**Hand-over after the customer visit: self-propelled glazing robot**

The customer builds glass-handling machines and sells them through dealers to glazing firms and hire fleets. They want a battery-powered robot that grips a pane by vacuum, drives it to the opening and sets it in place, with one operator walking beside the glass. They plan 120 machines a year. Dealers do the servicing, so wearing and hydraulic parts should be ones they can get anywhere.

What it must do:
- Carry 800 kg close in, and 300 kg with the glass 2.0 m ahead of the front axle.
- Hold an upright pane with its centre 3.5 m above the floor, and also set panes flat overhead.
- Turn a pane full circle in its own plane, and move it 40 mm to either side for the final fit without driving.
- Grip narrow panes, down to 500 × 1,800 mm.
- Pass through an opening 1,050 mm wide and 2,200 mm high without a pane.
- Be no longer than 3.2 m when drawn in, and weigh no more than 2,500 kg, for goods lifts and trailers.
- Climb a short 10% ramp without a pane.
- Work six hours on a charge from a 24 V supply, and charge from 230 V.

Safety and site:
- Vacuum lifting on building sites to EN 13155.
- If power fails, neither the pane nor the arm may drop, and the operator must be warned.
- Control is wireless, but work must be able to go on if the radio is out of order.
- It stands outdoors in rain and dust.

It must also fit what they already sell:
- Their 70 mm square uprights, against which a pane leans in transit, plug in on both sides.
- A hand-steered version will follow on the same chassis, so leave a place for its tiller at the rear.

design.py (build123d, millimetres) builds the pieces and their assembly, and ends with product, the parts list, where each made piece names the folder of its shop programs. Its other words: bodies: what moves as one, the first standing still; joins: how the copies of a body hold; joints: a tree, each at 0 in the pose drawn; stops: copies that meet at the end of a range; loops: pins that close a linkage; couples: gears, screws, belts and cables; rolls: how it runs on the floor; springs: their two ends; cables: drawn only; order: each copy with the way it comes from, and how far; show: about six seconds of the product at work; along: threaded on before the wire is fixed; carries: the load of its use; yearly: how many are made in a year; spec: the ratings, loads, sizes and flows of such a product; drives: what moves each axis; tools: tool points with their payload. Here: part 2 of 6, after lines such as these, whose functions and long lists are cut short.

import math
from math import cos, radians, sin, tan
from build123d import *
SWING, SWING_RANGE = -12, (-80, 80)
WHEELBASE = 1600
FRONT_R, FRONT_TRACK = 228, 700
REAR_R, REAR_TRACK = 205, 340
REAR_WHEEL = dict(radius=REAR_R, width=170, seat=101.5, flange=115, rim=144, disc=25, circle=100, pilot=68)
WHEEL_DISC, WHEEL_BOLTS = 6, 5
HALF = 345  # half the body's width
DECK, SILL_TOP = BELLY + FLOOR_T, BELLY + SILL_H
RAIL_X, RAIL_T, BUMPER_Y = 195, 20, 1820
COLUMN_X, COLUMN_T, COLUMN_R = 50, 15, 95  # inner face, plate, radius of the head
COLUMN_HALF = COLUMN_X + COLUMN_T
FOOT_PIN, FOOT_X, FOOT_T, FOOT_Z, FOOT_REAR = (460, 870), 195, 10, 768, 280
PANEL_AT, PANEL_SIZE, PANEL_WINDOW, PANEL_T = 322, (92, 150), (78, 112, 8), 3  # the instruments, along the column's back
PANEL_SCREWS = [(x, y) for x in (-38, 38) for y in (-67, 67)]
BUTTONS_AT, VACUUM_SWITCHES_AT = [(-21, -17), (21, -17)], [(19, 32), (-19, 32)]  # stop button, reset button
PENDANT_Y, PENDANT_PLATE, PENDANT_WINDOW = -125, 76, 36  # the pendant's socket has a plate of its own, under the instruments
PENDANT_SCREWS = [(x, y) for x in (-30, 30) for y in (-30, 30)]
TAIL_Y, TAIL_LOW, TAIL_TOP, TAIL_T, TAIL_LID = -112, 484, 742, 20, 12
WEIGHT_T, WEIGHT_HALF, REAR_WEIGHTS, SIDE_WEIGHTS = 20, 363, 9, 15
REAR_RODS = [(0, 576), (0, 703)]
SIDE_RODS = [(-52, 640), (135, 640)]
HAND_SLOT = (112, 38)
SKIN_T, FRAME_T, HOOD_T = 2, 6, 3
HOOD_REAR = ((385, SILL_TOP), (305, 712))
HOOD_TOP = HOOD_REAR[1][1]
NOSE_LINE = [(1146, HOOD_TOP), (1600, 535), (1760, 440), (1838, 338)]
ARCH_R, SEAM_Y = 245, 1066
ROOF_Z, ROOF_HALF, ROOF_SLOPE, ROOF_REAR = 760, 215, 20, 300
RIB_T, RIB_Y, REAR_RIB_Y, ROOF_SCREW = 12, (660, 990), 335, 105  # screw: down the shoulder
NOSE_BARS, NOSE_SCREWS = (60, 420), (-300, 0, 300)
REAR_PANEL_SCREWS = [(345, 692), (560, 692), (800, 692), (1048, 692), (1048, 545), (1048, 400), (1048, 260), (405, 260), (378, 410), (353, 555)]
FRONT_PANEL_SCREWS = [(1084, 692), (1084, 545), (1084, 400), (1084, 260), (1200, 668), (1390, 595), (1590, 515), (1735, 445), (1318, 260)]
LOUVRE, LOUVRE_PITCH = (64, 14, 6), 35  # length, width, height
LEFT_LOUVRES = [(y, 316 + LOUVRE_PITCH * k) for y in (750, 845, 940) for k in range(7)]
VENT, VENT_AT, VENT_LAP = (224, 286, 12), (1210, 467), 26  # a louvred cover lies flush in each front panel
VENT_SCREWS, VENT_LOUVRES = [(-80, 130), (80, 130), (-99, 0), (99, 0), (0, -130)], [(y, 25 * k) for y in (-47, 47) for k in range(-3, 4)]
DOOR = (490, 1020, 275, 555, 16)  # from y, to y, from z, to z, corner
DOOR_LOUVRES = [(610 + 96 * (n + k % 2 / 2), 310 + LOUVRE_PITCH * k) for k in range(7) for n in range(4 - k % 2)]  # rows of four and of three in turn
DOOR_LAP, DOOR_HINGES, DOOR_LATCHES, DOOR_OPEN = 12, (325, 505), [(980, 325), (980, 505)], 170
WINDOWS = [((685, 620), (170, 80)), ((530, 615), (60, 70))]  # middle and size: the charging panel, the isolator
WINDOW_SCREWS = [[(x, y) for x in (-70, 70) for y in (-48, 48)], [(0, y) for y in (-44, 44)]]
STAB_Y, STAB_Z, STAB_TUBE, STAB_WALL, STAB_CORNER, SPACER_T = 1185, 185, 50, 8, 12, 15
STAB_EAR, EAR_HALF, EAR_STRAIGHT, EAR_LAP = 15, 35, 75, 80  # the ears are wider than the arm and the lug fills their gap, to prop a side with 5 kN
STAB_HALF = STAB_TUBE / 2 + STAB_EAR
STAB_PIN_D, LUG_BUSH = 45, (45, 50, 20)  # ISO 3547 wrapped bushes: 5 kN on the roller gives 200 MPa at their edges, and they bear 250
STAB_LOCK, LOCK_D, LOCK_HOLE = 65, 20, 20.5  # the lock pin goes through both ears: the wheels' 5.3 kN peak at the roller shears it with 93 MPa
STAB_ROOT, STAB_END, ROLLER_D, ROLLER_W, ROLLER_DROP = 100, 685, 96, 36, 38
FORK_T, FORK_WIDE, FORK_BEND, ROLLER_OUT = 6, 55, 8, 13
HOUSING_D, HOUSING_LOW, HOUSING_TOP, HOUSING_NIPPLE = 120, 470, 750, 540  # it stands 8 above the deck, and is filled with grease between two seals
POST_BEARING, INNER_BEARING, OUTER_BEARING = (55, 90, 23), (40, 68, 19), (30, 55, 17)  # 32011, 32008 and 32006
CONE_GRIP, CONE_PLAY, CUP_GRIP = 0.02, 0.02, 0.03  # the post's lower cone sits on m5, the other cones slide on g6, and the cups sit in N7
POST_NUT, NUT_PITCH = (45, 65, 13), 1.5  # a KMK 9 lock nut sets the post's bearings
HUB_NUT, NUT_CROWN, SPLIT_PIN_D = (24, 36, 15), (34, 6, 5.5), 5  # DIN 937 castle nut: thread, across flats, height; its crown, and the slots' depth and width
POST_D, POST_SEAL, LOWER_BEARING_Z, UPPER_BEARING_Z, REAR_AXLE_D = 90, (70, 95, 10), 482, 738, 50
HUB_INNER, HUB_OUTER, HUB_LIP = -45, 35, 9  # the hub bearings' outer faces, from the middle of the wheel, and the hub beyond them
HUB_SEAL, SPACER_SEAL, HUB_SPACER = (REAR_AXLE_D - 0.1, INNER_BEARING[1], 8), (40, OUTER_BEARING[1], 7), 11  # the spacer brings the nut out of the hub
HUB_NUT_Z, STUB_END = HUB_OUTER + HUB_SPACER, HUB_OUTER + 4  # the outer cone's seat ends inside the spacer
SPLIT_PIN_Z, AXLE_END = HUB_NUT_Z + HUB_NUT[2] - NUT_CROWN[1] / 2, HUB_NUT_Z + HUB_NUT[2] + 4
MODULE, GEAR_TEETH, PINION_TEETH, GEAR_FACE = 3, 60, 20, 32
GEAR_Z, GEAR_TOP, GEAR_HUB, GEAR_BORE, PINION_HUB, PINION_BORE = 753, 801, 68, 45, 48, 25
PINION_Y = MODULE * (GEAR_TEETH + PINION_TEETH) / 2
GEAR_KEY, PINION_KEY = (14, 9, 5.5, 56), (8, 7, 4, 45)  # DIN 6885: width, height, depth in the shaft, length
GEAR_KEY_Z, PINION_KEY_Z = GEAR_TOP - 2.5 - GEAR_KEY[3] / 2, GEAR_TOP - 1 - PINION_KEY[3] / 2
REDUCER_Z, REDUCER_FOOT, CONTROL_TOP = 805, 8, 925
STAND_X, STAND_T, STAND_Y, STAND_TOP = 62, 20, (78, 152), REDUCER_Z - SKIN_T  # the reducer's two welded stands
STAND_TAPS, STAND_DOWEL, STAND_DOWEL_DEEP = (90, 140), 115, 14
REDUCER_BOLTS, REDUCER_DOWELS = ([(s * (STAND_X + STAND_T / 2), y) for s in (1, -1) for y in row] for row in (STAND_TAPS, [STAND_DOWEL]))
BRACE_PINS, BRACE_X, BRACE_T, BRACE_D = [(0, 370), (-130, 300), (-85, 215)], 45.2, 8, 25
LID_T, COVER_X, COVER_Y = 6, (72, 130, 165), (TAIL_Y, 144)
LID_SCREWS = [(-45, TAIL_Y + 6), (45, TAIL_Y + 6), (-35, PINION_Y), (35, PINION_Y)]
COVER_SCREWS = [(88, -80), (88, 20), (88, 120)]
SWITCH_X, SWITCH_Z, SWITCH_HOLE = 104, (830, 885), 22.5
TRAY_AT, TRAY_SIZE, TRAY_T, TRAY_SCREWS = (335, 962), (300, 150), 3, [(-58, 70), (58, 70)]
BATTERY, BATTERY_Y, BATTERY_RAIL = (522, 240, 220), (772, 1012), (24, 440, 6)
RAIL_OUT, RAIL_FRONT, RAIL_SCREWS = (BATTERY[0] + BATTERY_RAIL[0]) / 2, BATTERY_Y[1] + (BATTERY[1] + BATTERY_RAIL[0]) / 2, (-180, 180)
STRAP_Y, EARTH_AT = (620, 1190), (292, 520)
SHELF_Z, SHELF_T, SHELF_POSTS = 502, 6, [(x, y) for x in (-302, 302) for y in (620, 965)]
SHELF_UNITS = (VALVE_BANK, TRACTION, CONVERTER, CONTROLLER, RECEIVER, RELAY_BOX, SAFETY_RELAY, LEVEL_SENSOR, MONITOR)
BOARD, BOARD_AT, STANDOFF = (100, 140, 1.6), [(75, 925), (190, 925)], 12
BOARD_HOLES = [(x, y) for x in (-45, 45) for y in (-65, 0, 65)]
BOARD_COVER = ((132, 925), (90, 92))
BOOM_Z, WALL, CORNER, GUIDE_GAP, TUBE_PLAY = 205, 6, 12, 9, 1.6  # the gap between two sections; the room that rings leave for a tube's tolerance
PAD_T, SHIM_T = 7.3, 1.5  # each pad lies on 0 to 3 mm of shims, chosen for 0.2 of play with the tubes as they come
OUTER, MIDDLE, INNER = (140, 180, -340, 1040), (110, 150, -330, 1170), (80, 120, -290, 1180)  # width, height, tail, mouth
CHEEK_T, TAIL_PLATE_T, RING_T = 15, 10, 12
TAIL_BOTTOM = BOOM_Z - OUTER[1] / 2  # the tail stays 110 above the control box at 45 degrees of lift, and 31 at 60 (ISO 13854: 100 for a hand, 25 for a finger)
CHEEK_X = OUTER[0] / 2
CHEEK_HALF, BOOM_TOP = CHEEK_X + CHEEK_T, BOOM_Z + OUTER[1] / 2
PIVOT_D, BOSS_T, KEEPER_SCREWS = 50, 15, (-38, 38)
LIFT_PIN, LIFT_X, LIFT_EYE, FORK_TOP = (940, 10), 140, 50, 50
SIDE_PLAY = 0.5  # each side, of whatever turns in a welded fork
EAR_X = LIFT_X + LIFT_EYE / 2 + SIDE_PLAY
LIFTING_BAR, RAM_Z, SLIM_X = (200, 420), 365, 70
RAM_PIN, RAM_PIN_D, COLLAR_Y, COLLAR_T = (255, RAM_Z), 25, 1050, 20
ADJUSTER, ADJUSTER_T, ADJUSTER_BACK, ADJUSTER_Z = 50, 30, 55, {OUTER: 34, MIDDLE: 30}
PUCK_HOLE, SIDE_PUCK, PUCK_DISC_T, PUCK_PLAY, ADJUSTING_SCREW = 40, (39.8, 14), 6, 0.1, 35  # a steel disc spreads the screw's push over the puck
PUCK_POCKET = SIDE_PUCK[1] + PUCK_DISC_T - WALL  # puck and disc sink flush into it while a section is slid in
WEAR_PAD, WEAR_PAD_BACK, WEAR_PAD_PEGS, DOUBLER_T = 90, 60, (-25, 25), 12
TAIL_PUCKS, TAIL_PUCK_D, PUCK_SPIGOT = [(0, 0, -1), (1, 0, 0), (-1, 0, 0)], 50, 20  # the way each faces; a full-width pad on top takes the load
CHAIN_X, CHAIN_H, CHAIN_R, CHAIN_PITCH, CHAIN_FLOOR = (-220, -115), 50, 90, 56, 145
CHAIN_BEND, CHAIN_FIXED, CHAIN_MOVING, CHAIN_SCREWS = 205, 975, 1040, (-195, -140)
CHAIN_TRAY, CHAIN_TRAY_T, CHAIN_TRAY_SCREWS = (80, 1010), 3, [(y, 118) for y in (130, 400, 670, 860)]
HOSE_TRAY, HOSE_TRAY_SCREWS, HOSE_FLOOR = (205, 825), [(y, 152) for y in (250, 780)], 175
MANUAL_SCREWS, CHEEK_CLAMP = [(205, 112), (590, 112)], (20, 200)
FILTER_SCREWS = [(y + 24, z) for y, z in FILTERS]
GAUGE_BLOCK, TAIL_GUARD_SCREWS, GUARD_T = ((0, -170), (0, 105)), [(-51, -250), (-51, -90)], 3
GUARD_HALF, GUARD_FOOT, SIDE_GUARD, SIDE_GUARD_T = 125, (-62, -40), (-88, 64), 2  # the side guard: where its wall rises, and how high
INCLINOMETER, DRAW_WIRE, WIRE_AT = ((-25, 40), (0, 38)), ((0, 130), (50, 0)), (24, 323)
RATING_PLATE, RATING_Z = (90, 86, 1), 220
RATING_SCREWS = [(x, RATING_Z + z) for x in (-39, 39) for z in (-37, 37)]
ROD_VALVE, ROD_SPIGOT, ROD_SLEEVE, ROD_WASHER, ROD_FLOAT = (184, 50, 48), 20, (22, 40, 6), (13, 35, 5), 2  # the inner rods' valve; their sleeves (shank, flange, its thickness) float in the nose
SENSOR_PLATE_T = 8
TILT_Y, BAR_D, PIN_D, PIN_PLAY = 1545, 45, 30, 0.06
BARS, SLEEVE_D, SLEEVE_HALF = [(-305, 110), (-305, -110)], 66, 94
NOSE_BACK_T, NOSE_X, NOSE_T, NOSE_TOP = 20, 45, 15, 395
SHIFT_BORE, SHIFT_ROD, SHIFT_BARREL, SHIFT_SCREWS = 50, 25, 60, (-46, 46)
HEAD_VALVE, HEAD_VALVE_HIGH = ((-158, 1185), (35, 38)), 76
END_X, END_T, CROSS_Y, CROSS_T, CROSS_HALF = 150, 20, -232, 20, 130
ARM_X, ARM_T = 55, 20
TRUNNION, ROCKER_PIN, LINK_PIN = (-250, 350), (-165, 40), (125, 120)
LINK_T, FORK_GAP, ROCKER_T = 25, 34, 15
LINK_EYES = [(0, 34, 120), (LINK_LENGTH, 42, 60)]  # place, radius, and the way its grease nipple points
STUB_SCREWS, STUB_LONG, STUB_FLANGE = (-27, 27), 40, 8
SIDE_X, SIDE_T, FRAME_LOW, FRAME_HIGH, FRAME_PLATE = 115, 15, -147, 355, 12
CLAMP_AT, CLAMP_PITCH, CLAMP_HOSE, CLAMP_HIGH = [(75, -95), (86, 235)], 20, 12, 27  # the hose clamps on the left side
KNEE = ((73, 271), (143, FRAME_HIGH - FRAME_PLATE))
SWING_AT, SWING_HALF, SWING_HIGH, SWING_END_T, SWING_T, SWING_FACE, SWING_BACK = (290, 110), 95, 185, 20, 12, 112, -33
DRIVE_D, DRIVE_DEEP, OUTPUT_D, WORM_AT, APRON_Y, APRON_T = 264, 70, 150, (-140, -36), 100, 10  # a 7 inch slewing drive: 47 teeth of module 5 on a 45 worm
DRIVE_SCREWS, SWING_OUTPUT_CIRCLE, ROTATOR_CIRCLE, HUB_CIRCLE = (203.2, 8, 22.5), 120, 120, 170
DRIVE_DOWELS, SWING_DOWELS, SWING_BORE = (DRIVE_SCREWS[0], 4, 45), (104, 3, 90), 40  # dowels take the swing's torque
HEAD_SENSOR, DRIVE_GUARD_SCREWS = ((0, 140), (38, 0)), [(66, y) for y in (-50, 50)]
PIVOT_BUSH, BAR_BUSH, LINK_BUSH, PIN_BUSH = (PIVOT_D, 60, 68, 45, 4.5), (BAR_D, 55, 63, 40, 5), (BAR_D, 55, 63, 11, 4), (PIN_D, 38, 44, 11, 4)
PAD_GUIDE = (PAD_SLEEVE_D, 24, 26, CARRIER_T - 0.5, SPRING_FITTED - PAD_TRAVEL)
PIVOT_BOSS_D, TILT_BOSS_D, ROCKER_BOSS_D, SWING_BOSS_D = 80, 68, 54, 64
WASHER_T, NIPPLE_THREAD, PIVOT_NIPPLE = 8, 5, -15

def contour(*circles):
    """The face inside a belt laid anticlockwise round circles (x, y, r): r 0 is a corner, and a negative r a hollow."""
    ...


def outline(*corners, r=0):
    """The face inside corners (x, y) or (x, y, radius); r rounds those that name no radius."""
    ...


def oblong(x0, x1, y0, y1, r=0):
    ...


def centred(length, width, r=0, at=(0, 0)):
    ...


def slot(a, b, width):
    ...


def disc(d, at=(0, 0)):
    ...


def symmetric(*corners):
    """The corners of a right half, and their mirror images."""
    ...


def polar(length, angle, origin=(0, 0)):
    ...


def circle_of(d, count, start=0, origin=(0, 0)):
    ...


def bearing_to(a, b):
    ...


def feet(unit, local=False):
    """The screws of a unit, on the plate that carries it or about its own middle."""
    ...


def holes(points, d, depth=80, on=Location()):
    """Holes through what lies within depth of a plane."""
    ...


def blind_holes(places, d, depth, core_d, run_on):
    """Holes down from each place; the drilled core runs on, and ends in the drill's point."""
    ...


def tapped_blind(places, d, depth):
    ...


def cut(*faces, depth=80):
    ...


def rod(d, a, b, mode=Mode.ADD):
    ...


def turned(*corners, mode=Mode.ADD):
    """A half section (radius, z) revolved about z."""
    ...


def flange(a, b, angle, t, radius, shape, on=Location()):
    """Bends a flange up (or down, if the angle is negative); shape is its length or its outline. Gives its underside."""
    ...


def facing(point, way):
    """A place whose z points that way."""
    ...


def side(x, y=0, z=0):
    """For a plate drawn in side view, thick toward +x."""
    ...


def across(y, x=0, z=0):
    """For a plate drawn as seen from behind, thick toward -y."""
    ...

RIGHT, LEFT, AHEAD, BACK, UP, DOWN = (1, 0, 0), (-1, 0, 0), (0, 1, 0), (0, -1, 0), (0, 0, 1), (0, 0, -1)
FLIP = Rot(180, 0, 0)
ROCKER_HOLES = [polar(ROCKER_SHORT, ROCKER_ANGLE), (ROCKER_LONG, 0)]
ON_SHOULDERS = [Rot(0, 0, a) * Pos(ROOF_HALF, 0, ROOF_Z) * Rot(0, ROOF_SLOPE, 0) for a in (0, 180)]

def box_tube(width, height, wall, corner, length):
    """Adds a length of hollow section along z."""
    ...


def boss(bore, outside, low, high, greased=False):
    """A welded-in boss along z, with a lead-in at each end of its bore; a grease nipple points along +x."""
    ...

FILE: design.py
def make_roof():
    radius, slope = 4, radians(ROOF_SLOPE)
    back = radius * tan(slope / 2)
    run = (HALF - ROOF_HALF) / cos(slope) - back - 1
    half, front, relief = ROOF_HALF - back, NOSE_LINE[0][0] - (HALF - ROOF_HALF) - back, 4
    length, flare = front - relief - ROOF_REAR, run * cos(slope) + 2
    with BuildPart() as sheet:
        extrude(outline(*symmetric((half, ROOF_REAR), (half, front - relief), (half - relief, front - relief), (half - relief, front))), HOOD_T)
        cut(oblong(-COLUMN_HALF - 2, COLUMN_HALF + 2, ROOF_REAR - 20, 506, 4))
        flange((half, front - relief), (half, ROOF_REAR), -ROOF_SLOPE, HOOD_T, radius, outline((-length / 2, 0), (length / 2, 0), (length / 2, run), (-length / 2 - flare, run)))
        flange((-half, ROOF_REAR), (-half, front - relief), -ROOF_SLOPE, HOOD_T, radius, outline((-length / 2, 0), (length / 2, 0), (length / 2 + flare, run), (-length / 2, run)))
        flange((relief - half, front), (half - relief, front), -ROOF_SLOPE, HOOD_T, radius, outline(*symmetric((half - relief, 0), (half - relief + flare, run))))
        for shoulder, hand in zip(ON_SHOULDERS, (1, -1)):
            holes([(ROOF_SCREW, hand * y) for y in (REAR_RIB_Y, *RIB_Y)], 7, 10, Pos(0, 0, -ROOF_Z) * shoulder)
    return sheet.part


def make_nose():
    radius = 4
    runs = [math.dist(a, b) for a, b in zip(NOSE_LINE, NOSE_LINE[1:])]
    ways = [bearing_to(a, b) for a, b in zip(NOSE_LINE, NOSE_LINE[1:])]
    first, second = ways[1] - ways[0], ways[2] - ways[1]
    with BuildPart() as sheet:
        extrude(oblong(-HALF, HALF, 1, runs[0]), HOOD_T)
        holes([(x, y) for x in NOSE_SCREWS for y in NOSE_BARS], 7)
        brow = flange((-HALF, runs[0]), (HALF, runs[0]), first, HOOD_T, radius, runs[1])
        flange((-HALF, runs[1]), (HALF, runs[1]), second, HOOD_T, radius, outline(*symmetric((HALF, 0), (HALF, 20), (RAIL_X + RAIL_T + 10, runs[2]))), brow)
    return sheet.part


def louvres(points):
    """Forms a louvre at each point: cut along its lower edge, where the hood stands highest."""
    length, width, high = LOUVRE
    base = [Vector(x * length / 2, y * width / 2) for x, y in ((-1, -1), (1, -1), (1, 1), (-1, 1))]
    a, b = (Vector(x * (length / 2 - high), -width / 2, high) for x in (-1, 1))
    sides = (base, [base[0], base[1], b, a], [base[1], base[2], b], [base[2], base[3], a, b], [base[3], base[0], a])
    hood = Solid(Shell([Face(Wire.make_polygon(corners)) for corners in sides]))
    add([Pos(x, y, SKIN_T) * hood for x, y in points])
    add([Pos(x, y, 0) * hood for x, y in points], mode=Mode.SUBTRACT)


def handed(points, hand):
    return [(hand * p[0], *p[1:]) for p in points]


REAR_PANEL = [HOOD_REAR[0], (SEAM_Y - 1, SILL_TOP), (SEAM_Y - 1, HOOD_TOP), HOOD_REAR[1]]
FRONT_PANEL = [(SEAM_Y + 1, SILL_TOP), (NOSE_LINE[2][0], SILL_TOP), *NOSE_LINE[2::-1], (SEAM_Y + 1, HOOD_TOP)]
DOOR_OPENING = (DOOR[0] + DOOR_LAP, DOOR[1] - DOOR_LAP, DOOR[2] + DOOR_LAP, DOOR[3] - DOOR_LAP, DOOR[4] - DOOR_LAP)


def make_left_panel():
    with BuildPart() as sheet:
        extrude(outline(*handed(REAR_PANEL, -1)), SKIN_T)
        holes(handed(REAR_PANEL_SCREWS, -1), 7)
        louvres(handed(LEFT_LOUVRES, -1))
    return sheet.part


def make_right_panel():
    with BuildPart() as sheet:
        extrude(outline(*REAR_PANEL), SKIN_T)
        holes(REAR_PANEL_SCREWS, 7)
        cut(oblong(*DOOR_OPENING), *[centred(*size, 0, middle) for middle, size in WINDOWS])
        for (middle, _), screws in zip(WINDOWS, WINDOW_SCREWS):
            holes(screws, 5.5, on=Pos(*middle))
    return sheet.part


def front_panel(hand):
    with BuildPart() as sheet:
        extrude(outline(*handed(FRONT_PANEL, hand)), SKIN_T)
        holes([(hand * WHEELBASE, FRONT_R)], 2 * ARCH_R)
        holes(handed(FRONT_PANEL_SCREWS, hand), 7)
        cut(centred(VENT[0] + 2, VENT[1] + 2, VENT[2] + 1, *handed([VENT_AT], hand)))
    return sheet.part


def make_right_front_panel():
    return front_panel(1)


def make_left_front_panel():
    return front_panel(-1)


def make_vent_cover():
    with BuildPart() as sheet:
        extrude(centred(*VENT), SKIN_T)
        holes(VENT_SCREWS, 7)
        louvres(VENT_LOUVRES)
    return sheet.part


def make_door():
    with BuildPart() as sheet:
        extrude(oblong(*DOOR), SKIN_T)
        holes(DOOR_LATCHES, 16.5)
        louvres(DOOR_LOUVRES)
    return sheet.part


def make_control_lid():
    with BuildPart() as plate:
        extrude(oblong(-100, 100, TAIL_Y + 14, COVER_Y[1], 3), LID_T)
        extrude(oblong(-COVER_X[0] + 1, COVER_X[0] - 1, TAIL_Y, 0), LID_T)
        holes(LID_SCREWS, 6.6)
        holes(COVER_SCREWS + handed(COVER_SCREWS, -1), 6)
    return plate.part


COVER_HIGH = CONTROL_TOP + LID_T - TAIL_TOP - 2


def control_cover(hand):
    """Drawn on its outer side wall: x runs rearward or forward with the hand, y up, z into the box."""
    t, radius, high = SKIN_T, 2, COVER_HIGH
    bevel = COVER_X[2] - COVER_X[1]
    back = (radius + t) * tan(radians(22.5))
    rear, front, top = hand * -(COVER_Y[0] + bevel + back), hand * -COVER_Y[1], high - radius
    slant, wide, deep = bevel * math.sqrt(2) - 2 * back, COVER_X[1] - 79 - back, COVER_X[2] - COVER_X[0] - radius - t
    with BuildPart() as sheet:
        extrude(outline((front, 0), (rear, 0), (rear, top - 3), (rear - hand * 4, top - 3), (rear - hand * 4, top), (front, top)), t)
        corner = flange(*[(rear, top - 3), (rear, 0)][::hand], 45, t, radius, slant)
        half = (top - 3) / 2
        flange((-half, slant), (half, slant), 45, t, radius, wide, corner)
        holes([(hand * (half - SWITCH_Z[1] + TAIL_TOP + 2), slant / 2)], SWITCH_HOLE, 2 * t, corner)
        span = abs(rear - front) / 2 - 2
        lid = outline(*handed([(-span, 0), (span, 0), (span + bevel + 3, bevel + 3), (span + bevel + 3, deep), (-span, deep)], hand))
        flange(*[(front, top), (rear - hand * 4, top)][::hand], 90, t, radius, lid)
        holes([(hand * -y, COVER_X[2] - x) for x, y in COVER_SCREWS], 7, 6, Pos(0, high) * Rot(90, 0, 0))
        holes([(hand * (COVER_X[2] - SWITCH_X), z - TAIL_TOP - 2) for z in SWITCH_Z], SWITCH_HOLE, 6, Pos(hand * -COVER_Y[0], 0) * Rot(0, -90 * hand, 0))
    return sheet.part


def make_right_cover():
    return control_cover(1)


def make_left_cover():
    return control_cover(-1)


def make_instrument_plate():
    with BuildPart() as plate:
        extrude(centred(*PANEL_SIZE, 6), PANEL_T)
        holes(PANEL_SCREWS, 5.5)
        holes(BUTTONS_AT, SWITCH_HOLE)
        cut(*[centred(30.2, 30.2, 0, p) for p in VACUUM_SWITCHES_AT])
    return plate.part


def make_pendant_plate():
    with BuildPart() as plate:
        extrude(centred(PENDANT_PLATE, PENDANT_PLATE, 4), PANEL_T)
        holes(PENDANT_SCREWS, 5.5)
        holes([(0, 0)], SWITCH_HOLE)
    return plate.part


def make_tray():
    """The tray for the radio handset; x runs out from the column, to which an ear of each wall is screwed."""
    (length, width), t = TRAY_SIZE, TRAY_T
    half, run, high = width / 2 - t, length / 2 - 2 * t, 86
    with BuildPart() as sheet:
        extrude(oblong(2 * t, length - 2 * t, -half, half), t)
        for s in (1, -1):
            shape = outline(*handed([(-run, 0), (run, 0), (run, 22), (36 - run, high), (-run, high)], s))
            wall = flange(*[(2 * t, s * half), (length - 2 * t, s * half)][::s], 90, t, t, shape)
            flange(*[(-s * run, 14), (-s * run, high)][::s], 90, t, t, 28, wall)
        flange((length - 2 * t, half - 2 * t), (length - 2 * t, 2 * t - half), 90, t, t, 22)
        cut(slot((110, 0), (230, 0), 60), depth=t + 1)
        holes(TRAY_SCREWS, 9, 6, side(0))
    return sheet.part


def make_shelf():
    with BuildPart() as plate:
        extrude(oblong(-320, 320, 602, 1030, 10), SHELF_T)
        holes(SHELF_POSTS, 11)
        holes([p for unit in (*SHELF_UNITS, BOARD_COVER) for p in feet(unit)], 6)
        holes([(x + dx, y + dy) for x, y in BOARD_AT for dx, dy in BOARD_HOLES], 4.2)
    return plate.part


def make_shelf_post():
    with BuildPart() as tube:
        turned((8, 0), (10, 0), (10, SHELF_Z - DECK), (8, SHELF_Z - DECK))
    return tube.part


def make_battery_rail():
    """Is pushed up to the batteries in its slots."""
    with BuildPart() as plate:
        extrude(centred(*BATTERY_RAIL[:2], 4), BATTERY_RAIL[2])
        cut(*[slot((-2.5, y), (2.5, y), 6.6) for y in RAIL_SCREWS])
    return plate.part


def make_battery_strap():
    with BuildPart() as plate:
        extrude(oblong(-20, 20, STRAP_Y[0] - 16, STRAP_Y[1] + 16, 6), 8)
        holes([(0, y) for y in STRAP_Y], 11)
    return plate.part


def make_board_cover():
    t, radius, (_, (dx, dy)) = 1.5, 1.5, BOARD_COVER
    half, wide = dx + 25, dy - 16
    with BuildPart() as sheet:
        extrude(oblong(-half, half, -wide, wide), t)
        for s in (1, -1):
            wall = flange((-s * half, s * wide), (s * half, s * wide), -90, t, radius, 45 - 2 * radius - t)
            flange((-half, 45 - 2 * radius - t), (half, 45 - 2 * radius - t), 90, t, radius, 22, wall)
        holes(feet(BOARD_COVER, True), 7)
    return sheet.part


def make_driver_board():
    with BuildPart() as board:
        extrude(centred(*BOARD[:2]), BOARD[2])
        holes(BOARD_HOLES, 3.2)
    return board.part


# ======== Ballast


def make_rear_weight():
    with BuildPart() as plate:
        extrude(oblong(-WEIGHT_HALF, WEIGHT_HALF, TAIL_LOW, TAIL_TOP, 16), WEIGHT_T)
        cut(*[centred(*HAND_SLOT, 10, (x, 674)) for x in (-143, 143)])
        holes(REAR_RODS, 22)
    return plate.part


def make_side_weight():
    with BuildPart() as plate:
        extrude(outline((TAIL_Y + 1, TAIL_LOW), (256, TAIL_LOW), (204, TAIL_TOP), (TAIL_Y + 1, TAIL_TOP), r=16), WEIGHT_T)
        cut(centred(*HAND_SLOT, 10, (44, 691)))
        holes(SIDE_RODS, 22)
    return plate.part


def make_weight_washer():
    with BuildPart() as plate:
        extrude(disc(60), 6)
        holes([(0, 0)], 21)
    return plate.part


# ======== Stabilisers


def make_stabiliser_arm():
    with BuildPart() as tube:
        box_tube(STAB_TUBE, STAB_TUBE, STAB_WALL, STAB_CORNER, STAB_END - STAB_ROOT)
    return tube.part


def make_stabiliser_ear():
    """Laps over the arm's end, above and below. Swung out, its straight edge lies on the socket."""
    flat, end = STAB_TUBE / 2 - STAB_CORNER, -STAB_ROOT - EAR_LAP
    with BuildPart() as plate:
        extrude(contour((-EAR_HALF, -EAR_STRAIGHT), (-flat, end), (flat, end), (EAR_HALF, -EAR_STRAIGHT), (EAR_HALF, -8), (0, 0, EAR_HALF - 0.5), (-EAR_HALF, -8)), STAB_EAR)
        holes([(0, 0)], STAB_PIN_D)
        holes([(0, -STAB_LOCK)], LOCK_HOLE)
    return plate.part


def make_roller_fork():
    """A U of flat bar that opens downward; y runs along the roller's axle."""
    half, end = ROLLER_W / 2 + 1 - FORK_BEND, FORK_WIDE / 2
    with BuildPart() as bar:
        extrude(oblong(-end, end, -half, half), FORK_T)
        for s in (1, -1):
            flange((-s * end, s * half), (s * end, s * half), -90, FORK_T, FORK_BEND, ROLLER_DROP + STAB_TUBE / 2 - FORK_T - FORK_BEND + 22)
        holes([(0, FORK_T - ROLLER_DROP - STAB_TUBE / 2)], 12.5, on=across(0))
    return bar.part


def make_roller():
    r, half = ROLLER_D / 2, ROLLER_W / 2
    with BuildPart() as roller:
        turned((9.1, -half), (r, -half, 8), (r, half, 8), (9.1, half))
    return roller.part


def make_roller_sleeve():
    with BuildPart() as sleeve:
        turned((6.25, -ROLLER_W / 2 - 1), (9, -ROLLER_W / 2 - 1), (9, ROLLER_W / 2 + 1), (6.25, ROLLER_W / 2 + 1))
    return sleeve.part


# ======== Steering


def key_seat(key, shaft, z):
    """Cuts the pocket of a DIN 6885 key into a shaft along z, on its +x side."""
    width, height, deep, length = key
    extrude(side(shaft / 2 - deep) * slot((0, z - (length - width) / 2), (0, z + (length - width) / 2), width), height + 5, mode=Mode.SUBTRACT)


def make_steering_post():
    """Only the lower cone's seat is tight; the top is threaded M45 x 1.5 for the lock nut."""
    seat, shaft, neck = (POST_BEARING[0] + CONE_GRIP) / 2, (POST_BEARING[0] - CONE_PLAY) / 2, GEAR_BORE / 2 - 0.01
    seat_top, top = LOWER_BEARING_Z + POST_BEARING[2], GEAR_TOP + POST_NUT[2] + 2
    with BuildPart() as post:
        turned((0, 160), (POST_D / 2 - 3, 160), (POST_D / 2, 163), (POST_D / 2, HOUSING_LOW - 8), (POST_SEAL[0] / 2, HOUSING_LOW - 2), (POST_SEAL[0] / 2, LOWER_BEARING_Z - 1), (POST_SEAL[0] / 2 - 1, LOWER_BEARING_Z),
               (seat, LOWER_BEARING_Z), (seat, seat_top), (shaft, seat_top + 2), (shaft, UPPER_BEARING_Z - 2), (shaft - 1, UPPER_BEARING_Z - 1), (neck, UPPER_BEARING_Z - 1), (neck, top - 1), (neck - 1, top), (0, top))
        holes([(0, REAR_R)], REAR_AXLE_D, on=side(0))
        holes(BRACE_PINS[:1], BRACE_D, on=side(0))
        rod(10, (0, *BRACE_PINS[0]), (0, -POST_D, BRACE_PINS[0][1]), Mode.SUBTRACT)  # a screw locks the brace's pin
        key_seat(GEAR_KEY, GEAR_BORE, GEAR_KEY_Z)
    return post.part


def make_rear_axle():
    """Both ends are threaded M24 x 1.5 for the castle nuts, and drilled for their split pins."""
    shoulder, neck, end, hole = (REAR_TRACK / 2 + z for z in (HUB_INNER, STUB_END, AXLE_END, SPLIT_PIN_Z))
    seat, stub, step = (INNER_BEARING[0] - CONE_PLAY) / 2, (OUTER_BEARING[0] - CONE_PLAY) / 2, shoulder + INNER_BEARING[2] + 3
    r, screw = HUB_SEAL[0] / 2, HUB_NUT[0] / 2
    half = [(r, shoulder - 1), (r - 1, shoulder), (seat, shoulder), (seat, step), (stub, step + 20), (stub, neck - 1), (stub - 1, neck), (screw, neck), (screw, end - 1), (screw - 1, end), (0, end)]
    with BuildPart() as axle:
        turned(*[(x, -z) for x, z in reversed(half)], *half)
        holes([(0, -hole), (0, hole)], SPLIT_PIN_D, on=side(0))
    return axle.part


def make_hub_spacer():
    """Passes the nut's push to the outer cone; the hub's outer seal runs on it."""
    out, seat, bore, step = SPACER_SEAL[0] / 2, OUTER_BEARING[0] / 2 + 0.05, HUB_NUT[0] / 2 + 0.25, STUB_END - HUB_OUTER + 2
    with BuildPart() as spacer:
        turned((seat + 0.5, 0), (out - 0.5, 0), (out, 1.5), (out, HUB_SPACER - 0.5), (out - 0.5, HUB_SPACER), (bore, HUB_SPACER), (bore, step), (seat, step), (seat, 0.5))
    return spacer.part


def make_rear_hub():
    big, small = ((bearing[1] - CUP_GRIP) / 2 for bearing in (INNER_BEARING, OUTER_BEARING))
    low, high, face, pilot = HUB_INNER - HUB_LIP, HUB_OUTER + HUB_LIP, REAR_WHEEL["disc"], REAR_WHEEL["pilot"] / 2 - 0.1
    inner, outer = HUB_INNER + INNER_BEARING[2], HUB_OUTER - OUTER_BEARING[2]
    with BuildPart() as hub:
        turned((big + 1, low), (41, low), (42, low + 1), (42, face - 14), (62, face - 14), (63, face - 13), (63, face - 1), (62, face), (pilot, face), (pilot, high - 1), (pilot - 1, high), (small + 1, high), (small, high - 1), (small, outer), (24.5, outer), (24.5, inner + 6), (30.5, inner), (big, inner), (big, low + 1))
        holes(circle_of(REAR_WHEEL["circle"], WHEEL_BOLTS), 12)
    return hub.part


def make_brace_lug():
    y, z = BRACE_PINS[2]
    with BuildPart() as plate:
        extrude(contour((-POST_D / 2, z + 40), (y, z, 26), (-POST_D / 2, z - 40)), 20)
        holes([(y, z)], BRACE_D)
    return plate.part


def make_brace_plate():
    top, knee, foot = BRACE_PINS
    with BuildPart() as plate:
        extrude(contour((*top, 22), (*knee, 22), (*foot, 22), (-55, 280, -20)), BRACE_T)
        holes(BRACE_PINS, 10.5)
    return plate.part


def make_brace_pin():
    return pin(BRACE_D, 2 * BRACE_X)


def gear_outline(teeth):
    """Involute teeth of 20 degrees, a tooth on +x, with 0.1 of backlash on each wheel."""
    pitch = MODULE * teeth / 2
    base, root, tip = pitch * cos(radians(20)), pitch - 1.25 * MODULE, pitch + MODULE
    involute = lambda r: math.degrees(math.sqrt(max(r * r / base**2 - 1, 0)) - math.acos(min(base / r, 1)))
    half = lambda r: 90 / teeth - math.degrees(0.05 / pitch) + involute(pitch) - involute(r)
    start = max(base, root)
    radii = [start + (tip - start) * k / 4 for k in range(5)]
    edges = []
    for k in range(teeth):
        middle, gap = 360 * k / teeth, 360 * (k + 0.5) / teeth
        rise, fall = ([polar(r, middle + s * half(r)) for r in radii] for s in (-1, 1))
        foot = [polar(root, middle - half(start)), polar(root, middle + half(start))]
        edges += [Edge.make_line(foot[0], rise[0]), Edge.make_line(fall[0], foot[1])] if start > root else []
        edges += [Edge.make_spline([Vector(p) for p in rise]), Edge.make_three_point_arc(rise[-1], polar(tip, middle), fall[-1]), Edge.make_spline([Vector(p) for p in fall[::-1]])]
        edges.append(Edge.make_three_point_arc(foot[1], polar(root, gap), polar(root, middle + 360 / teeth - half(start))))
    return Face(Wire(edges))


def keyway(key, bore):
    """The width (D10) of a hub's keyway, and its top from the axis."""
    return key[0] + 0.06, bore / 2 + key[1] - key[2] + 0.3


def keyed_bore(key, bore):
    width, top = keyway(key, bore)
    holes([(0, 0)], bore)
    cut(oblong(0, top, -width / 2, width / 2))


def make_steering_gear():
    """Its hub stands on the upper cone, and is led into the seal by a taper."""
    hub, low, high = GEAR_HUB / 2, UPPER_BEARING_Z - GEAR_Z, GEAR_TOP - GEAR_Z
    with BuildPart() as gear:
        extrude(gear_outline(GEAR_TEETH), GEAR_FACE, dir=UP)
        turned((0, low), (hub - 1, low), (hub, low + 2), (hub, high), (0, high))
        keyed_bore(GEAR_KEY, GEAR_BORE)
    return gear.part


def make_steering_pinion():
    with BuildPart() as gear:
        extrude(gear_outline(PINION_TEETH), GEAR_FACE, dir=UP)
        rod(PINION_HUB, (0, 0, 0), (0, 0, GEAR_TOP - GEAR_Z))
        keyed_bore(PINION_KEY, PINION_BORE)
    return gear.part


def make_gear_guard():
    """Keeps fingers from the gears. It lies under the reducer's flange, drawn about the pinion"""
    t, radius, half, rear, front = SKIN_T, 2, 84, -75, 58
    skirt = REDUCER_Z - TAIL_TOP - t - radius - 2
    with BuildPart() as sheet:
        extrude(outline(*symmetric((half, rear), (half, front - 3), (half - 3, front - 3), (half - 3, front))), t)
        for a, b in (((half, front - 3), (half, rear)), ((-half, rear), (-half, front - 3)), ((3 - half, front), (half - 3, front))):
            flange(a, b, -90, t, radius, skirt)
        holes([(0, 0)], 38)
        holes([(x, y - PINION_Y) for x, y in REDUCER_BOLTS + REDUCER_DOWELS], 11, 4)
    return sheet.part


def make_reducer_stand():
    """Its dowel hole is reamed after welding, from the housing's bore, and so sets the gears' centres."""
    on_edge = lambda y: facing((y, STAND_TOP, STAND_T / 2), AHEAD)
    with BuildPart() as plate:
        extrude(oblong(*STAND_Y, TAIL_TOP, STAND_TOP), STAND_T)
        tapped_blind(map(on_edge, STAND_TAPS), 10, 24)
        blind_holes([on_edge(STAND_DOWEL)], 10, STAND_DOWEL_DEEP + 2, 9.5, 0)
    return plate.part


# ======== Pins, washers and bushes


def pin(d, length, tapped=15, play=PIN_PLAY):
    """A pin about its middle, tapped M10 at both ends."""
    r, end = (d - play) / 2, length / 2
    with BuildPart() as part:
        turned((0, -end), (r - 1, -end), (r, 1 - end), (r, end - 1), (r - 1, end), (0, end))
        tapped_blind([Pos(0, 0, end), FLIP * Pos(0, 0, end)], 10, tapped)
    return part.part


def make_pivot_pin():
    return pin(PIVOT_D, 2 * (CHEEK_HALF + BOSS_T))


def make_foot_pin():
    return pin(PIN_D, 2 * (FOOT_X + FOOT_T))


def make_lift_pin():
    return pin(PIN_D, 2 * (EAR_X + CHEEK_T), tapped=18)  # for the eye bolts


def make_ram_pin():
    return pin(RAM_PIN_D, 2 * CHEEK_HALF)


def make_stabiliser_pin():
    return pin(STAB_PIN_D, 2 * STAB_HALF)


def make_guide_bar():
    return pin(BAR_D, 2 * (END_X + END_T))


def make_tilt_pin():
    return pin(BAR_D, 2 * (SIDE_X + SIDE_T))


def make_rocker_pin():
    return pin(PIN_D, 2 * (ARM_X + ARM_T))


def make_knuckle_pin():
    return pin(PIN_D, FORK_GAP + 2 * ROCKER_T)


def stub_flange():
    return contour((STUB_SCREWS[1], 0, 11), (0, 0.01, 22), (STUB_SCREWS[0], 0, 11), (0, -0.01, 22))


def make_stub_pin():
    """With a diamond flange: the tilt cylinder's trunnions and the swing frame's upper pivot."""
    r = (PIN_D - PIN_PLAY) / 2
    with BuildPart() as part:
        turned((0, -STUB_LONG), (r - 1, -STUB_LONG), (r, 1 - STUB_LONG), (r, 0), (0, 0))
        extrude(stub_flange(), STUB_FLANGE)
        holes([(x, 0) for x in STUB_SCREWS], 9)
    return part.part


def end_washer(d):
    with BuildPart() as washer:  # countersunk for ISO 10642 M10
        turned((5.5, 0), (d / 2, 0), (d / 2, WASHER_T - 2), (d / 2 - 2, WASHER_T), (11.2, WASHER_T), (5.5, WASHER_T - 5.7))
    return washer.part


def make_pin_washer():
    return end_washer(42)


def make_bar_washer():
    return end_washer(60)


def make_keeper():
    with BuildPart() as plate:
        extrude(contour((KEEPER_SCREWS[1], 0, 12), (0, 0.01, 24), (KEEPER_SCREWS[0], 0, 12), (0, -0.01, 24)), 8)
        holes([(x, 0) for x in KEEPER_SCREWS], 9)
        holes([(0, 0)], 11)
    return plate.part


def bush(bore, seat, flange_d, length, lip):
    """The flange bears on z = 0. The seat is 0.07 tight, and the bore, a little wide at first, closes to H8 as it is pressed in."""
    inner, outer = bore / 2 + 0.03, seat / 2 + 0.035
    with BuildPart() as part:
        turned((inner + 0.5, -length), (outer - 0.5, -length), (outer, 1 - length), (outer, 0), (flange_d / 2, 0), (flange_d / 2, lip), (inner + 0.5, lip), (inner, lip - 0.5), (inner, 0.5 - length))
    return part.part


def make_pivot_bush():
    return bush(*PIVOT_BUSH)


def make_bar_bush():
    return bush(*BAR_BUSH)


def make_link_bush():
    return bush(*LINK_BUSH)


def make_pin_bush():
    return bush(*PIN_BUSH)


def make_pad_guide():
    """Its long collar centres the spring, and stops the pad at the end of its travel."""
    return bush(*PAD_GUIDE)


# ======== Boom. Its tubes lie along y, about their own centre lines


ALONG_Y = Location(Plane((0, 0, 0), x_dir=(1, 0, 0), z_dir=(0, 1, 0)))


def boom_tube(size):
    width, height, tail, mouth = size
    start = Pos(0, tail, 0) * ALONG_Y
    extrude(start * centred(width, height, CORNER), mouth - tail)
    extrude(start * centred(width - 2 * WALL, height - 2 * WALL, CORNER - WALL), mouth - tail, mode=Mode.SUBTRACT)


def on_wall(size, y, way):
    return facing((way[0] * size[0] / 2, y, way[2] * size[1] / 2), way)


def mouth_places(size):
    return [on_wall(size, size[3] - WEAR_PAD_BACK, way) for way in (UP, DOWN)]


def tail_place(size):
    return on_wall(size, size[2] + WEAR_PAD_BACK, UP)


def peg_places(*pads):
    return [pad * Pos(0, y) for pad in pads for y in WEAR_PAD_PEGS]


def adjuster_places(size):
    return [Pos(0, 0, z) * on_wall(size, size[3] - ADJUSTER_BACK, way) for way in (RIGHT, LEFT) for z in (-ADJUSTER_Z[size], ADJUSTER_Z[size])]


def puck_places(size):
    return [on_wall(size, size[2] + 40, way) for way in TAIL_PUCKS]


def wall_holes(places, d):
    with Locations(*places):
        Cylinder(d / 2, 2 * WALL + 2, mode=Mode.SUBTRACT)


def make_outer_boom():
    with BuildPart() as tube:
        boom_tube(OUTER)
        wall_holes(peg_places(*mouth_places(OUTER)), 11)
        wall_holes(adjuster_places(OUTER), PUCK_HOLE)
    return tube.part


def make_middle_boom():
    with BuildPart() as tube:
        boom_tube(MIDDLE)
        wall_holes(peg_places(*mouth_places(MIDDLE)), 11)
        wall_holes(peg_places(tail_place(MIDDLE)), 10)
        wall_holes(adjuster_places(MIDDLE), PUCK_HOLE)
        wall_holes(puck_places(MIDDLE), PUCK_SPIGOT)
    return tube.part


def make_inner_boom():
    with BuildPart() as tube:
        boom_tube(INNER)
        wall_holes(peg_places(tail_place(INNER)), 10)
        wall_holes(puck_places(INNER), PUCK_SPIGOT)
    return tube.part


def make_pad_doubler():
    """Backs a wear pad in a section's mouth, and gives its two screws their thread."""
    with BuildPart() as plate:
        extrude(centred(76, 78, 6), DOUBLER_T)
        holes([(0, y) for y in WEAR_PAD_PEGS], 10)
    return plate.part


def make_sensor_plate():
    with BuildPart() as plate:
        extrude(oblong(-60, 60, -290, 172, 6), SENSOR_PLATE_T)
        holes(feet(GAUGE_BLOCK) + feet(INCLINOMETER) + feet(DRAW_WIRE) + TAIL_GUARD_SCREWS, 6)
    return plate.part

def make_cheek():
    tail = OUTER[2]
    with BuildPart() as plate:
        extrude(contour((tail, TAIL_BOTTOM), (0, 0, COLUMN_R), (215, -25, -120), (820, 35, -60), (*LIFT_PIN, 45), (1010, 95), (1010, 128), (930, 128), (890, 175), (400, 235, -60), (*RAM_PIN, 48), (*LIFTING_BAR, 42), (80, 345, -50), (tail, BOOM_TOP)), CHEEK_T)
        holes([(0, 0)], PIVOT_D + 0.5)  # these two pins bear in their bosses
        holes([LIFT_PIN], PIN_D + 0.5)
        holes([RAM_PIN], RAM_PIN_D)
        holes([LIFTING_BAR], 30.4)
        holes(CHAIN_TRAY_SCREWS + HOSE_TRAY_SCREWS + MANUAL_SCREWS + FILTER_SCREWS, 8)
        holes([CHEEK_CLAMP], 6)
    return plate.part


def make_cheek_boss():
    with BuildPart() as plate:
        extrude(disc(120), BOSS_T)
        holes([(0, 0)], PIVOT_D)
        holes([(x, 0) for x in KEEPER_SCREWS], 8)
    return plate.part


def make_tail_plate():
    with BuildPart() as plate:
        extrude(oblong(-CHEEK_HALF, CHEEK_HALF, TAIL_BOTTOM, BOOM_TOP, 4), TAIL_PLATE_T)
        holes(RATING_SCREWS, 3)
    return plate.part


def make_rating_plate():
    with BuildPart() as plate:
        extrude(centred(*RATING_PLATE[:2], 4, (0, RATING_Z)), RATING_PLATE[2])
        holes(RATING_SCREWS, 3.4)
    return plate.part


def make_lifting_bar():
    with BuildPart() as bar:
        rod(30, (0, 0, -CHEEK_HALF), (0, 0, CHEEK_HALF))
    return bar.part


def make_fork_boss():
    return boss(PIN_D, 64, 0, LIFT_X - LIFT_EYE / 2 - SIDE_PLAY - CHEEK_HALF)


def make_fork_spacer():
    """Ties the cheeks together round the lift pin."""
    with BuildPart() as tube:
        turned((20, -CHEEK_X), (30, -CHEEK_X), (30, CHEEK_X), (20, CHEEK_X))
    return tube.part


def make_fork_top():
    with BuildPart() as plate:
        extrude(centred(EAR_X + CHEEK_T - CHEEK_HALF, 90), 12)
    return plate.part


def make_fork_ear():
    y, z = LIFT_PIN
    with BuildPart() as plate:
        extrude(contour((y + 45, FORK_TOP), (y - 45, FORK_TOP), (y, z, 36)), CHEEK_T)
        holes([LIFT_PIN], PIN_D)
    return plate.part


def tube_window(size):
    """The opening in a ring or collar, which hangs on the tube's top while it is welded."""
    return centred(size[0] + TUBE_PLAY, size[1] + TUBE_PLAY, CORNER, (0, -TUBE_PLAY / 2))


def mouth_ring(size):
    with BuildPart() as plate:
        extrude(centred(size[0] + 30, size[1] + 30, 14), RING_T)
        cut(tube_window(size))
    return plate.part


def make_outer_ring():
    return mouth_ring(OUTER)


def make_middle_ring():
    return mouth_ring(MIDDLE)


def make_collar():
    top = RAM_Z - BOOM_Z
    with BuildPart() as plate:
        extrude(outline(*symmetric((85, -100, 12), (85, 100, 30), (100, 125, 20), (100, top + 28, 24))), COLLAR_T)
        cut(tube_window(MIDDLE))
        holes([(-SLIM_X, top), (SLIM_X, top)], 30.5)
        holes([(0, top)], 17)
        holes([(WIRE_AT[0], WIRE_AT[1] - BOOM_Z)], 12)
    return plate.part


def make_adjuster():
    with BuildPart() as part:
        extrude(centred(ADJUSTER, ADJUSTER), ADJUSTER_T)
        holes([(0, 0)], PUCK_HOLE, PUCK_POCKET)
        holes([(0, 0)], 20)
    return part.part


def wear_pad(tube, thickness):
    with BuildPart() as pad:
        extrude(centred(tube[0] - 10, WEAR_PAD), thickness)
        holes([(0, y) for y in WEAR_PAD_PEGS], 10.2)
    return pad.part


def make_outer_pad():
    return wear_pad(MIDDLE, PAD_T)


def make_middle_pad():
    return wear_pad(INNER, PAD_T)


def make_outer_shim():
    return wear_pad(MIDDLE, SHIM_T)


def make_middle_shim():
    return wear_pad(INNER, SHIM_T)


def make_puck_shim():
    with BuildPart() as shim:
        extrude(disc(TAIL_PUCK_D), SHIM_T)
        holes([(0, 0)], PUCK_SPIGOT + 0.2)
    return shim.part


def make_tail_puck():
    spigot, r, low = PUCK_SPIGOT / 2 - 0.1, TAIL_PUCK_D / 2, 0.5 - WALL - SHIM_T
    with BuildPart() as puck:
        turned((0, low), (spigot - 0.5, low), (spigot, low + 0.5), (spigot, 0), (r, 0), (r, PAD_T - 1), (r - 1, PAD_T), (0, PAD_T))
    return puck.part


def slug(length):
    r = SIDE_PUCK[0] / 2
    with BuildPart() as part:
        turned((0, 0), (r - 0.5, 0), (r, 0.5), (r, length - 0.5), (r - 0.5, length), (0, length))
    return part.part


def make_side_puck():
    return slug(SIDE_PUCK[1])


def make_puck_disc():
    return slug(PUCK_DISC_T)


def side_tray(span, floor, reach, lip, drop, screws, t):
    """A Z section for the boom's right side: its floor, a lip outside, and a flange that lies on the cheek."""
    half, radius = (span[1] - span[0]) / 2, t
    with BuildPart() as sheet:
        extrude(oblong(t + radius, reach - t - radius, -half, half), t)
        flange((reach - t - radius, half), (reach - t - radius, -half), 90, t, radius, lip)
        flange((t + radius, -half), (t + radius, half), -90, t, radius, drop)
        holes([(y, z - floor + t) for y, z in screws], 9, 2 * t, side(0))
        if reach > 100:
            holes([(-x - CHEEK_HALF, sum(span) / 2 - CHAIN_FIXED) for x in CHAIN_SCREWS], 7)
    return sheet.part


def make_chain_tray():
    return side_tray(CHAIN_TRAY, CHAIN_FLOOR, -CHAIN_X[0] - CHEEK_HALF + 8, 36, 38, [(sum(CHAIN_TRAY) / 2 - y, z) for y, z in CHAIN_TRAY_SCREWS], CHAIN_TRAY_T)


def make_hose_tray():
    return side_tray(HOSE_TRAY, HOSE_FLOOR, 75, 40, 32, [(y - sum(HOSE_TRAY) / 2, z) for y, z in HOSE_TRAY_SCREWS], 2)


def make_tail_guard():
    """Shields the vacuum gauges: a foot on the left, a wall, a roof, and a skirt on the right."""
    t, radius, half, high, wide = GUARD_T, GUARD_T, GUARD_HALF, 110, 106
    with BuildPart() as sheet:
        extrude(oblong(*GUARD_FOOT, -half, half), t)
        wall = flange((GUARD_FOOT[1], half), (GUARD_FOOT[1], -half), 90, t, radius, high)
        roof = flange((-half, high), (half, high), -90, t, radius, wide, wall)
        flange((-half, wide), (half, wide), -90, t, radius, 55, roof)
        holes([(x, y - GAUGE_BLOCK[0][1]) for x, y in TAIL_GUARD_SCREWS], 7, 4)
    return sheet.part


def make_side_guard():
    """A low wall, closed at the rear, beside the gauge guard; the two share their screws."""
    t, radius, relief, (left, high) = SIDE_GUARD_T, SIDE_GUARD_T, 3, SIDE_GUARD
    right, rear, front = GUARD_FOOT[1] - 1, t + radius - GUARD_HALF, GUARD_HALF
    with BuildPart() as sheet:
        extrude(outline((right, rear), (right, front), (left, front), (left, rear + relief), (left + relief, rear + relief), (left + relief, rear)), t)
        flange((left, rear + relief), (left, front), 90, t, radius, high)
        flange((right, rear), (left + relief, rear), 90, t, radius, high)
        holes([(x, y - GAUGE_BLOCK[0][1]) for x, y in TAIL_GUARD_SCREWS], 7, 4)
    return sheet.part


# ======== Nose and carriage


NOSE_FACE = INNER[3] + NOSE_BACK_T - TILT_Y


def make_nose_back():
    with BuildPart() as plate:
        extrude(outline(*symmetric((70, 55, 12), (70, 300, 30), (95, 335, 20), (95, NOSE_TOP, 0))), NOSE_BACK_T)
        holes([(-SLIM_X, RAM_Z), (SLIM_X, RAM_Z)], ROD_SLEEVE[0] + 2 * ROD_FLOAT)
        cut(slot((-20, RAM_Z - 4), (20, RAM_Z - 4), 28))  # a key reaches the middle rod's screw
    return plate.part


def make_rod_sleeve():
    """It and a washer are clamped to the rod, with play all round in the nose's hole: the rod pushes and pulls, and guides nothing."""
    (shank_d, flange_d, lip), length = ROD_SLEEVE, NOSE_BACK_T + SIDE_PLAY
    with BuildPart() as sleeve:
        turned((6.25, -length), (shank_d / 2 - 0.5, -length), (shank_d / 2, 0.5 - length), (shank_d / 2, 0), (flange_d / 2, 0), (flange_d / 2, lip - 1), (flange_d / 2 - 1, lip), (6.25, lip))
    return sleeve.part


def make_nose_plate():
    y = BARS[0][0]
    with BuildPart() as plate:
        extrude(contour((NOSE_FACE, -148), (*BARS[1], 48), (y + 96, 0, -52), (*BARS[0], 48), (NOSE_FACE, 138)), NOSE_T)
        holes(BARS, SLEEVE_D + 0.4)
        holes([(y, 0)], SHIFT_BARREL + 1)
        holes([(y, z) for z in SHIFT_SCREWS], 10)
    return plate.part


def make_sleeve():
    return boss(BAR_BUSH[1], SLEEVE_D, -SLEEVE_HALF, SLEEVE_HALF, True)


def make_valve_shelf():
    with BuildPart() as plate:
        extrude(outline((CHAIN_X[0] - 5, CHAIN_MOVING - 20), (-100, CHAIN_MOVING - 20), (-100, 1165), (-30, 1165), (-30, 1235), (CHAIN_X[0] - 5, 1235), r=8), 8)
        cut(oblong(CHAIN_X[0] + 10, -114, CHAIN_MOVING + 22, 1134, 10))
        holes(feet(HEAD_VALVE), 6)
        holes([(x, CHAIN_MOVING) for x in CHAIN_SCREWS], 7)
    return plate.part


def make_valve_guard():
    t, radius, half = GUARD_T, GUARD_T, 88
    with BuildPart() as sheet:
        extrude(oblong(-46, 58, -half, half), t)
        slope = flange((-46, -half), (-46, half), -40, t, radius, 34)
        flange((-half, 34), (half, 34), -50, t, radius, 92, slope)
        holes([(0, y) for y in (0, 40)], 7, 4)
    return sheet.part


def make_end_plate():
    y = BARS[0][0]
    with BuildPart() as plate:
        extrude(contour((CROSS_Y, -CROSS_HALF), (CROSS_Y, CROSS_HALF), (*BARS[0], 44), (y - 62, 32, -36), (y - 62, -32, -36), (*BARS[1], 44)), END_T)
        holes(BARS, BAR_D)
        holes([(y, 0)], 13)
    return plate.part


def make_cross_plate():
    with BuildPart() as plate:
        extrude(centred(2 * END_X, 2 * CROSS_HALF), CROSS_T)
        cut(*[slot((x, -30), (x, 30), 40) for x in (-112, 112)])
    return plate.part


def make_carriage_arm():
    with BuildPart() as plate:
        extrude(contour((CROSS_Y, -80), (0, 0, 48), (-40, 190, -95), (*TRUNNION, 45), (-300, 200, -50), (CROSS_Y, CROSS_HALF)), ARM_T)
        holes([(0, 0)], TILT_BOSS_D + 0.4)
        holes([ROCKER_PIN, TRUNNION], PIN_D)
        holes([(TRUNNION[0], TRUNNION[1] + z) for z in STUB_SCREWS], 8)
        holes([(-192, 175)], 50)
    return plate.part


TILT_HALF = SIDE_X - BAR_BUSH[4] - SIDE_PLAY


def make_tilt_boss():
    return boss(BAR_BUSH[1], TILT_BOSS_D, -TILT_HALF, TILT_HALF, True)


def make_rocker_plate():
    with BuildPart() as plate:
        extrude(contour((0, 0, 38), (160, -250, -245), (*ROCKER_HOLES[1], 32), (*ROCKER_HOLES[0], 32)), ROCKER_T)
        holes([(0, 0)], ROCKER_BOSS_D + 0.4)
        holes(ROCKER_HOLES, PIN_D)
    return plate.part


ROCKER_HALF = ARM_X - PIN_BUSH[4] - SIDE_PLAY


def make_rocker_boss():
    return boss(PIN_BUSH[1], ROCKER_BOSS_D, -ROCKER_HALF, ROCKER_HALF, True)


def make_link():
    with BuildPart() as plate:
        extrude(contour(*[(x, 0, r) for x, r, _ in LINK_EYES]), LINK_T)
        for (x, r, way), seat in zip(LINK_EYES, (PIN_BUSH[1], LINK_BUSH[1])):
            holes([(x, 0)], seat)
            rod(6, (x, 0, LINK_T / 2), (*polar(r + 1, way, (x, 0)), LINK_T / 2), Mode.SUBTRACT)
    return plate.part


# ======== Tilt and swing frames


def make_tilt_side():
    low, high = FRAME_LOW + FRAME_PLATE, FRAME_HIGH - FRAME_PLATE
    with BuildPart() as plate:
        extrude(contour((50, low), (300, low), (205, -60, -25), (205, 280, -25), (335, high - 25), (335, high), KNEE[1], KNEE[0], (32, 150, -30), (0, 0, 48), (20, -80, -30)), SIDE_T)
        holes([(0, 0), LINK_PIN], BAR_D)
        cut(slot((126, 200), (126, 225), 48), slot((112, -12), (112, 12), 52))
        holes(CLAMP_AT, 6)
    return plate.part


def make_link_boss():
    return boss(BAR_D, 66, 0, SIDE_X - FORK_GAP / 2)


FRAME_HALF = SIDE_X + SIDE_T


def make_tilt_top():
    with BuildPart() as plate:
        extrude(outline(*symmetric((55, 218, 15), (55, KNEE[1][0]), (FRAME_HALF, KNEE[1][0]), (FRAME_HALF, 335), (50, 352, 30))), FRAME_PLATE)
        holes([(0, SWING_AT[0])], PIN_D)
        holes([(x, SWING_AT[0]) for x in STUB_SCREWS], 8)
        cut(*[slot((x, 265), (x, 300), 30) for x in (-85, 85)], *[disc(36, (x, 195)) for x in (-88, 88)])
    return plate.part


def make_knee_strip():
    with BuildPart() as plate:
        extrude(oblong(-17, 17, 0, math.dist(*KNEE) - 8), 8)
    return plate.part


def make_tilt_bottom():
    y = SWING_AT[0]
    with BuildPart() as plate:
        extrude(contour((-FRAME_HALF, APRON_Y), (FRAME_HALF, APRON_Y), (FRAME_HALF, 300), (0, y, 125), (-FRAME_HALF, 300)), FRAME_PLATE)
        holes([(0, y)], OUTPUT_D + 6)
        holes(circle_of(*DRIVE_SCREWS, (0, y)), 13.5)
        holes(circle_of(*DRIVE_DOWELS, (0, y)), 12)
        holes(feet(HEAD_SENSOR), 6)
    return plate.part


def make_swing_stop():
    """Welded inside the tilt frame's right side, or turned over on its left; the swing bottom's edge meets its slanted end."""
    angle, inner = radians(SWING_RANGE[1]), SIDE_X - 30
    end = lambda x: (x, SWING_AT[0] + (x * cos(angle) - SWING_HALF) / sin(angle))
    with BuildPart() as plate:
        extrude(outline((SIDE_X, 115), end(SIDE_X), end(inner), (inner, 170, 20), (SIDE_X - 12, 115)), SWING_END_T)
    return plate.part


def make_tilt_apron():
    with BuildPart() as plate:
        extrude(outline(*symmetric((FRAME_HALF - 20, FRAME_LOW - 62, 10), (FRAME_HALF, FRAME_LOW))), APRON_T)
        cut(*[slot((x - 8, FRAME_LOW - 31), (x + 8, FRAME_LOW - 31), 28) for x in (-75, 0, 75)])
    return plate.part


SWING_CLEAR = SWING_HIGH - SWING_END_T
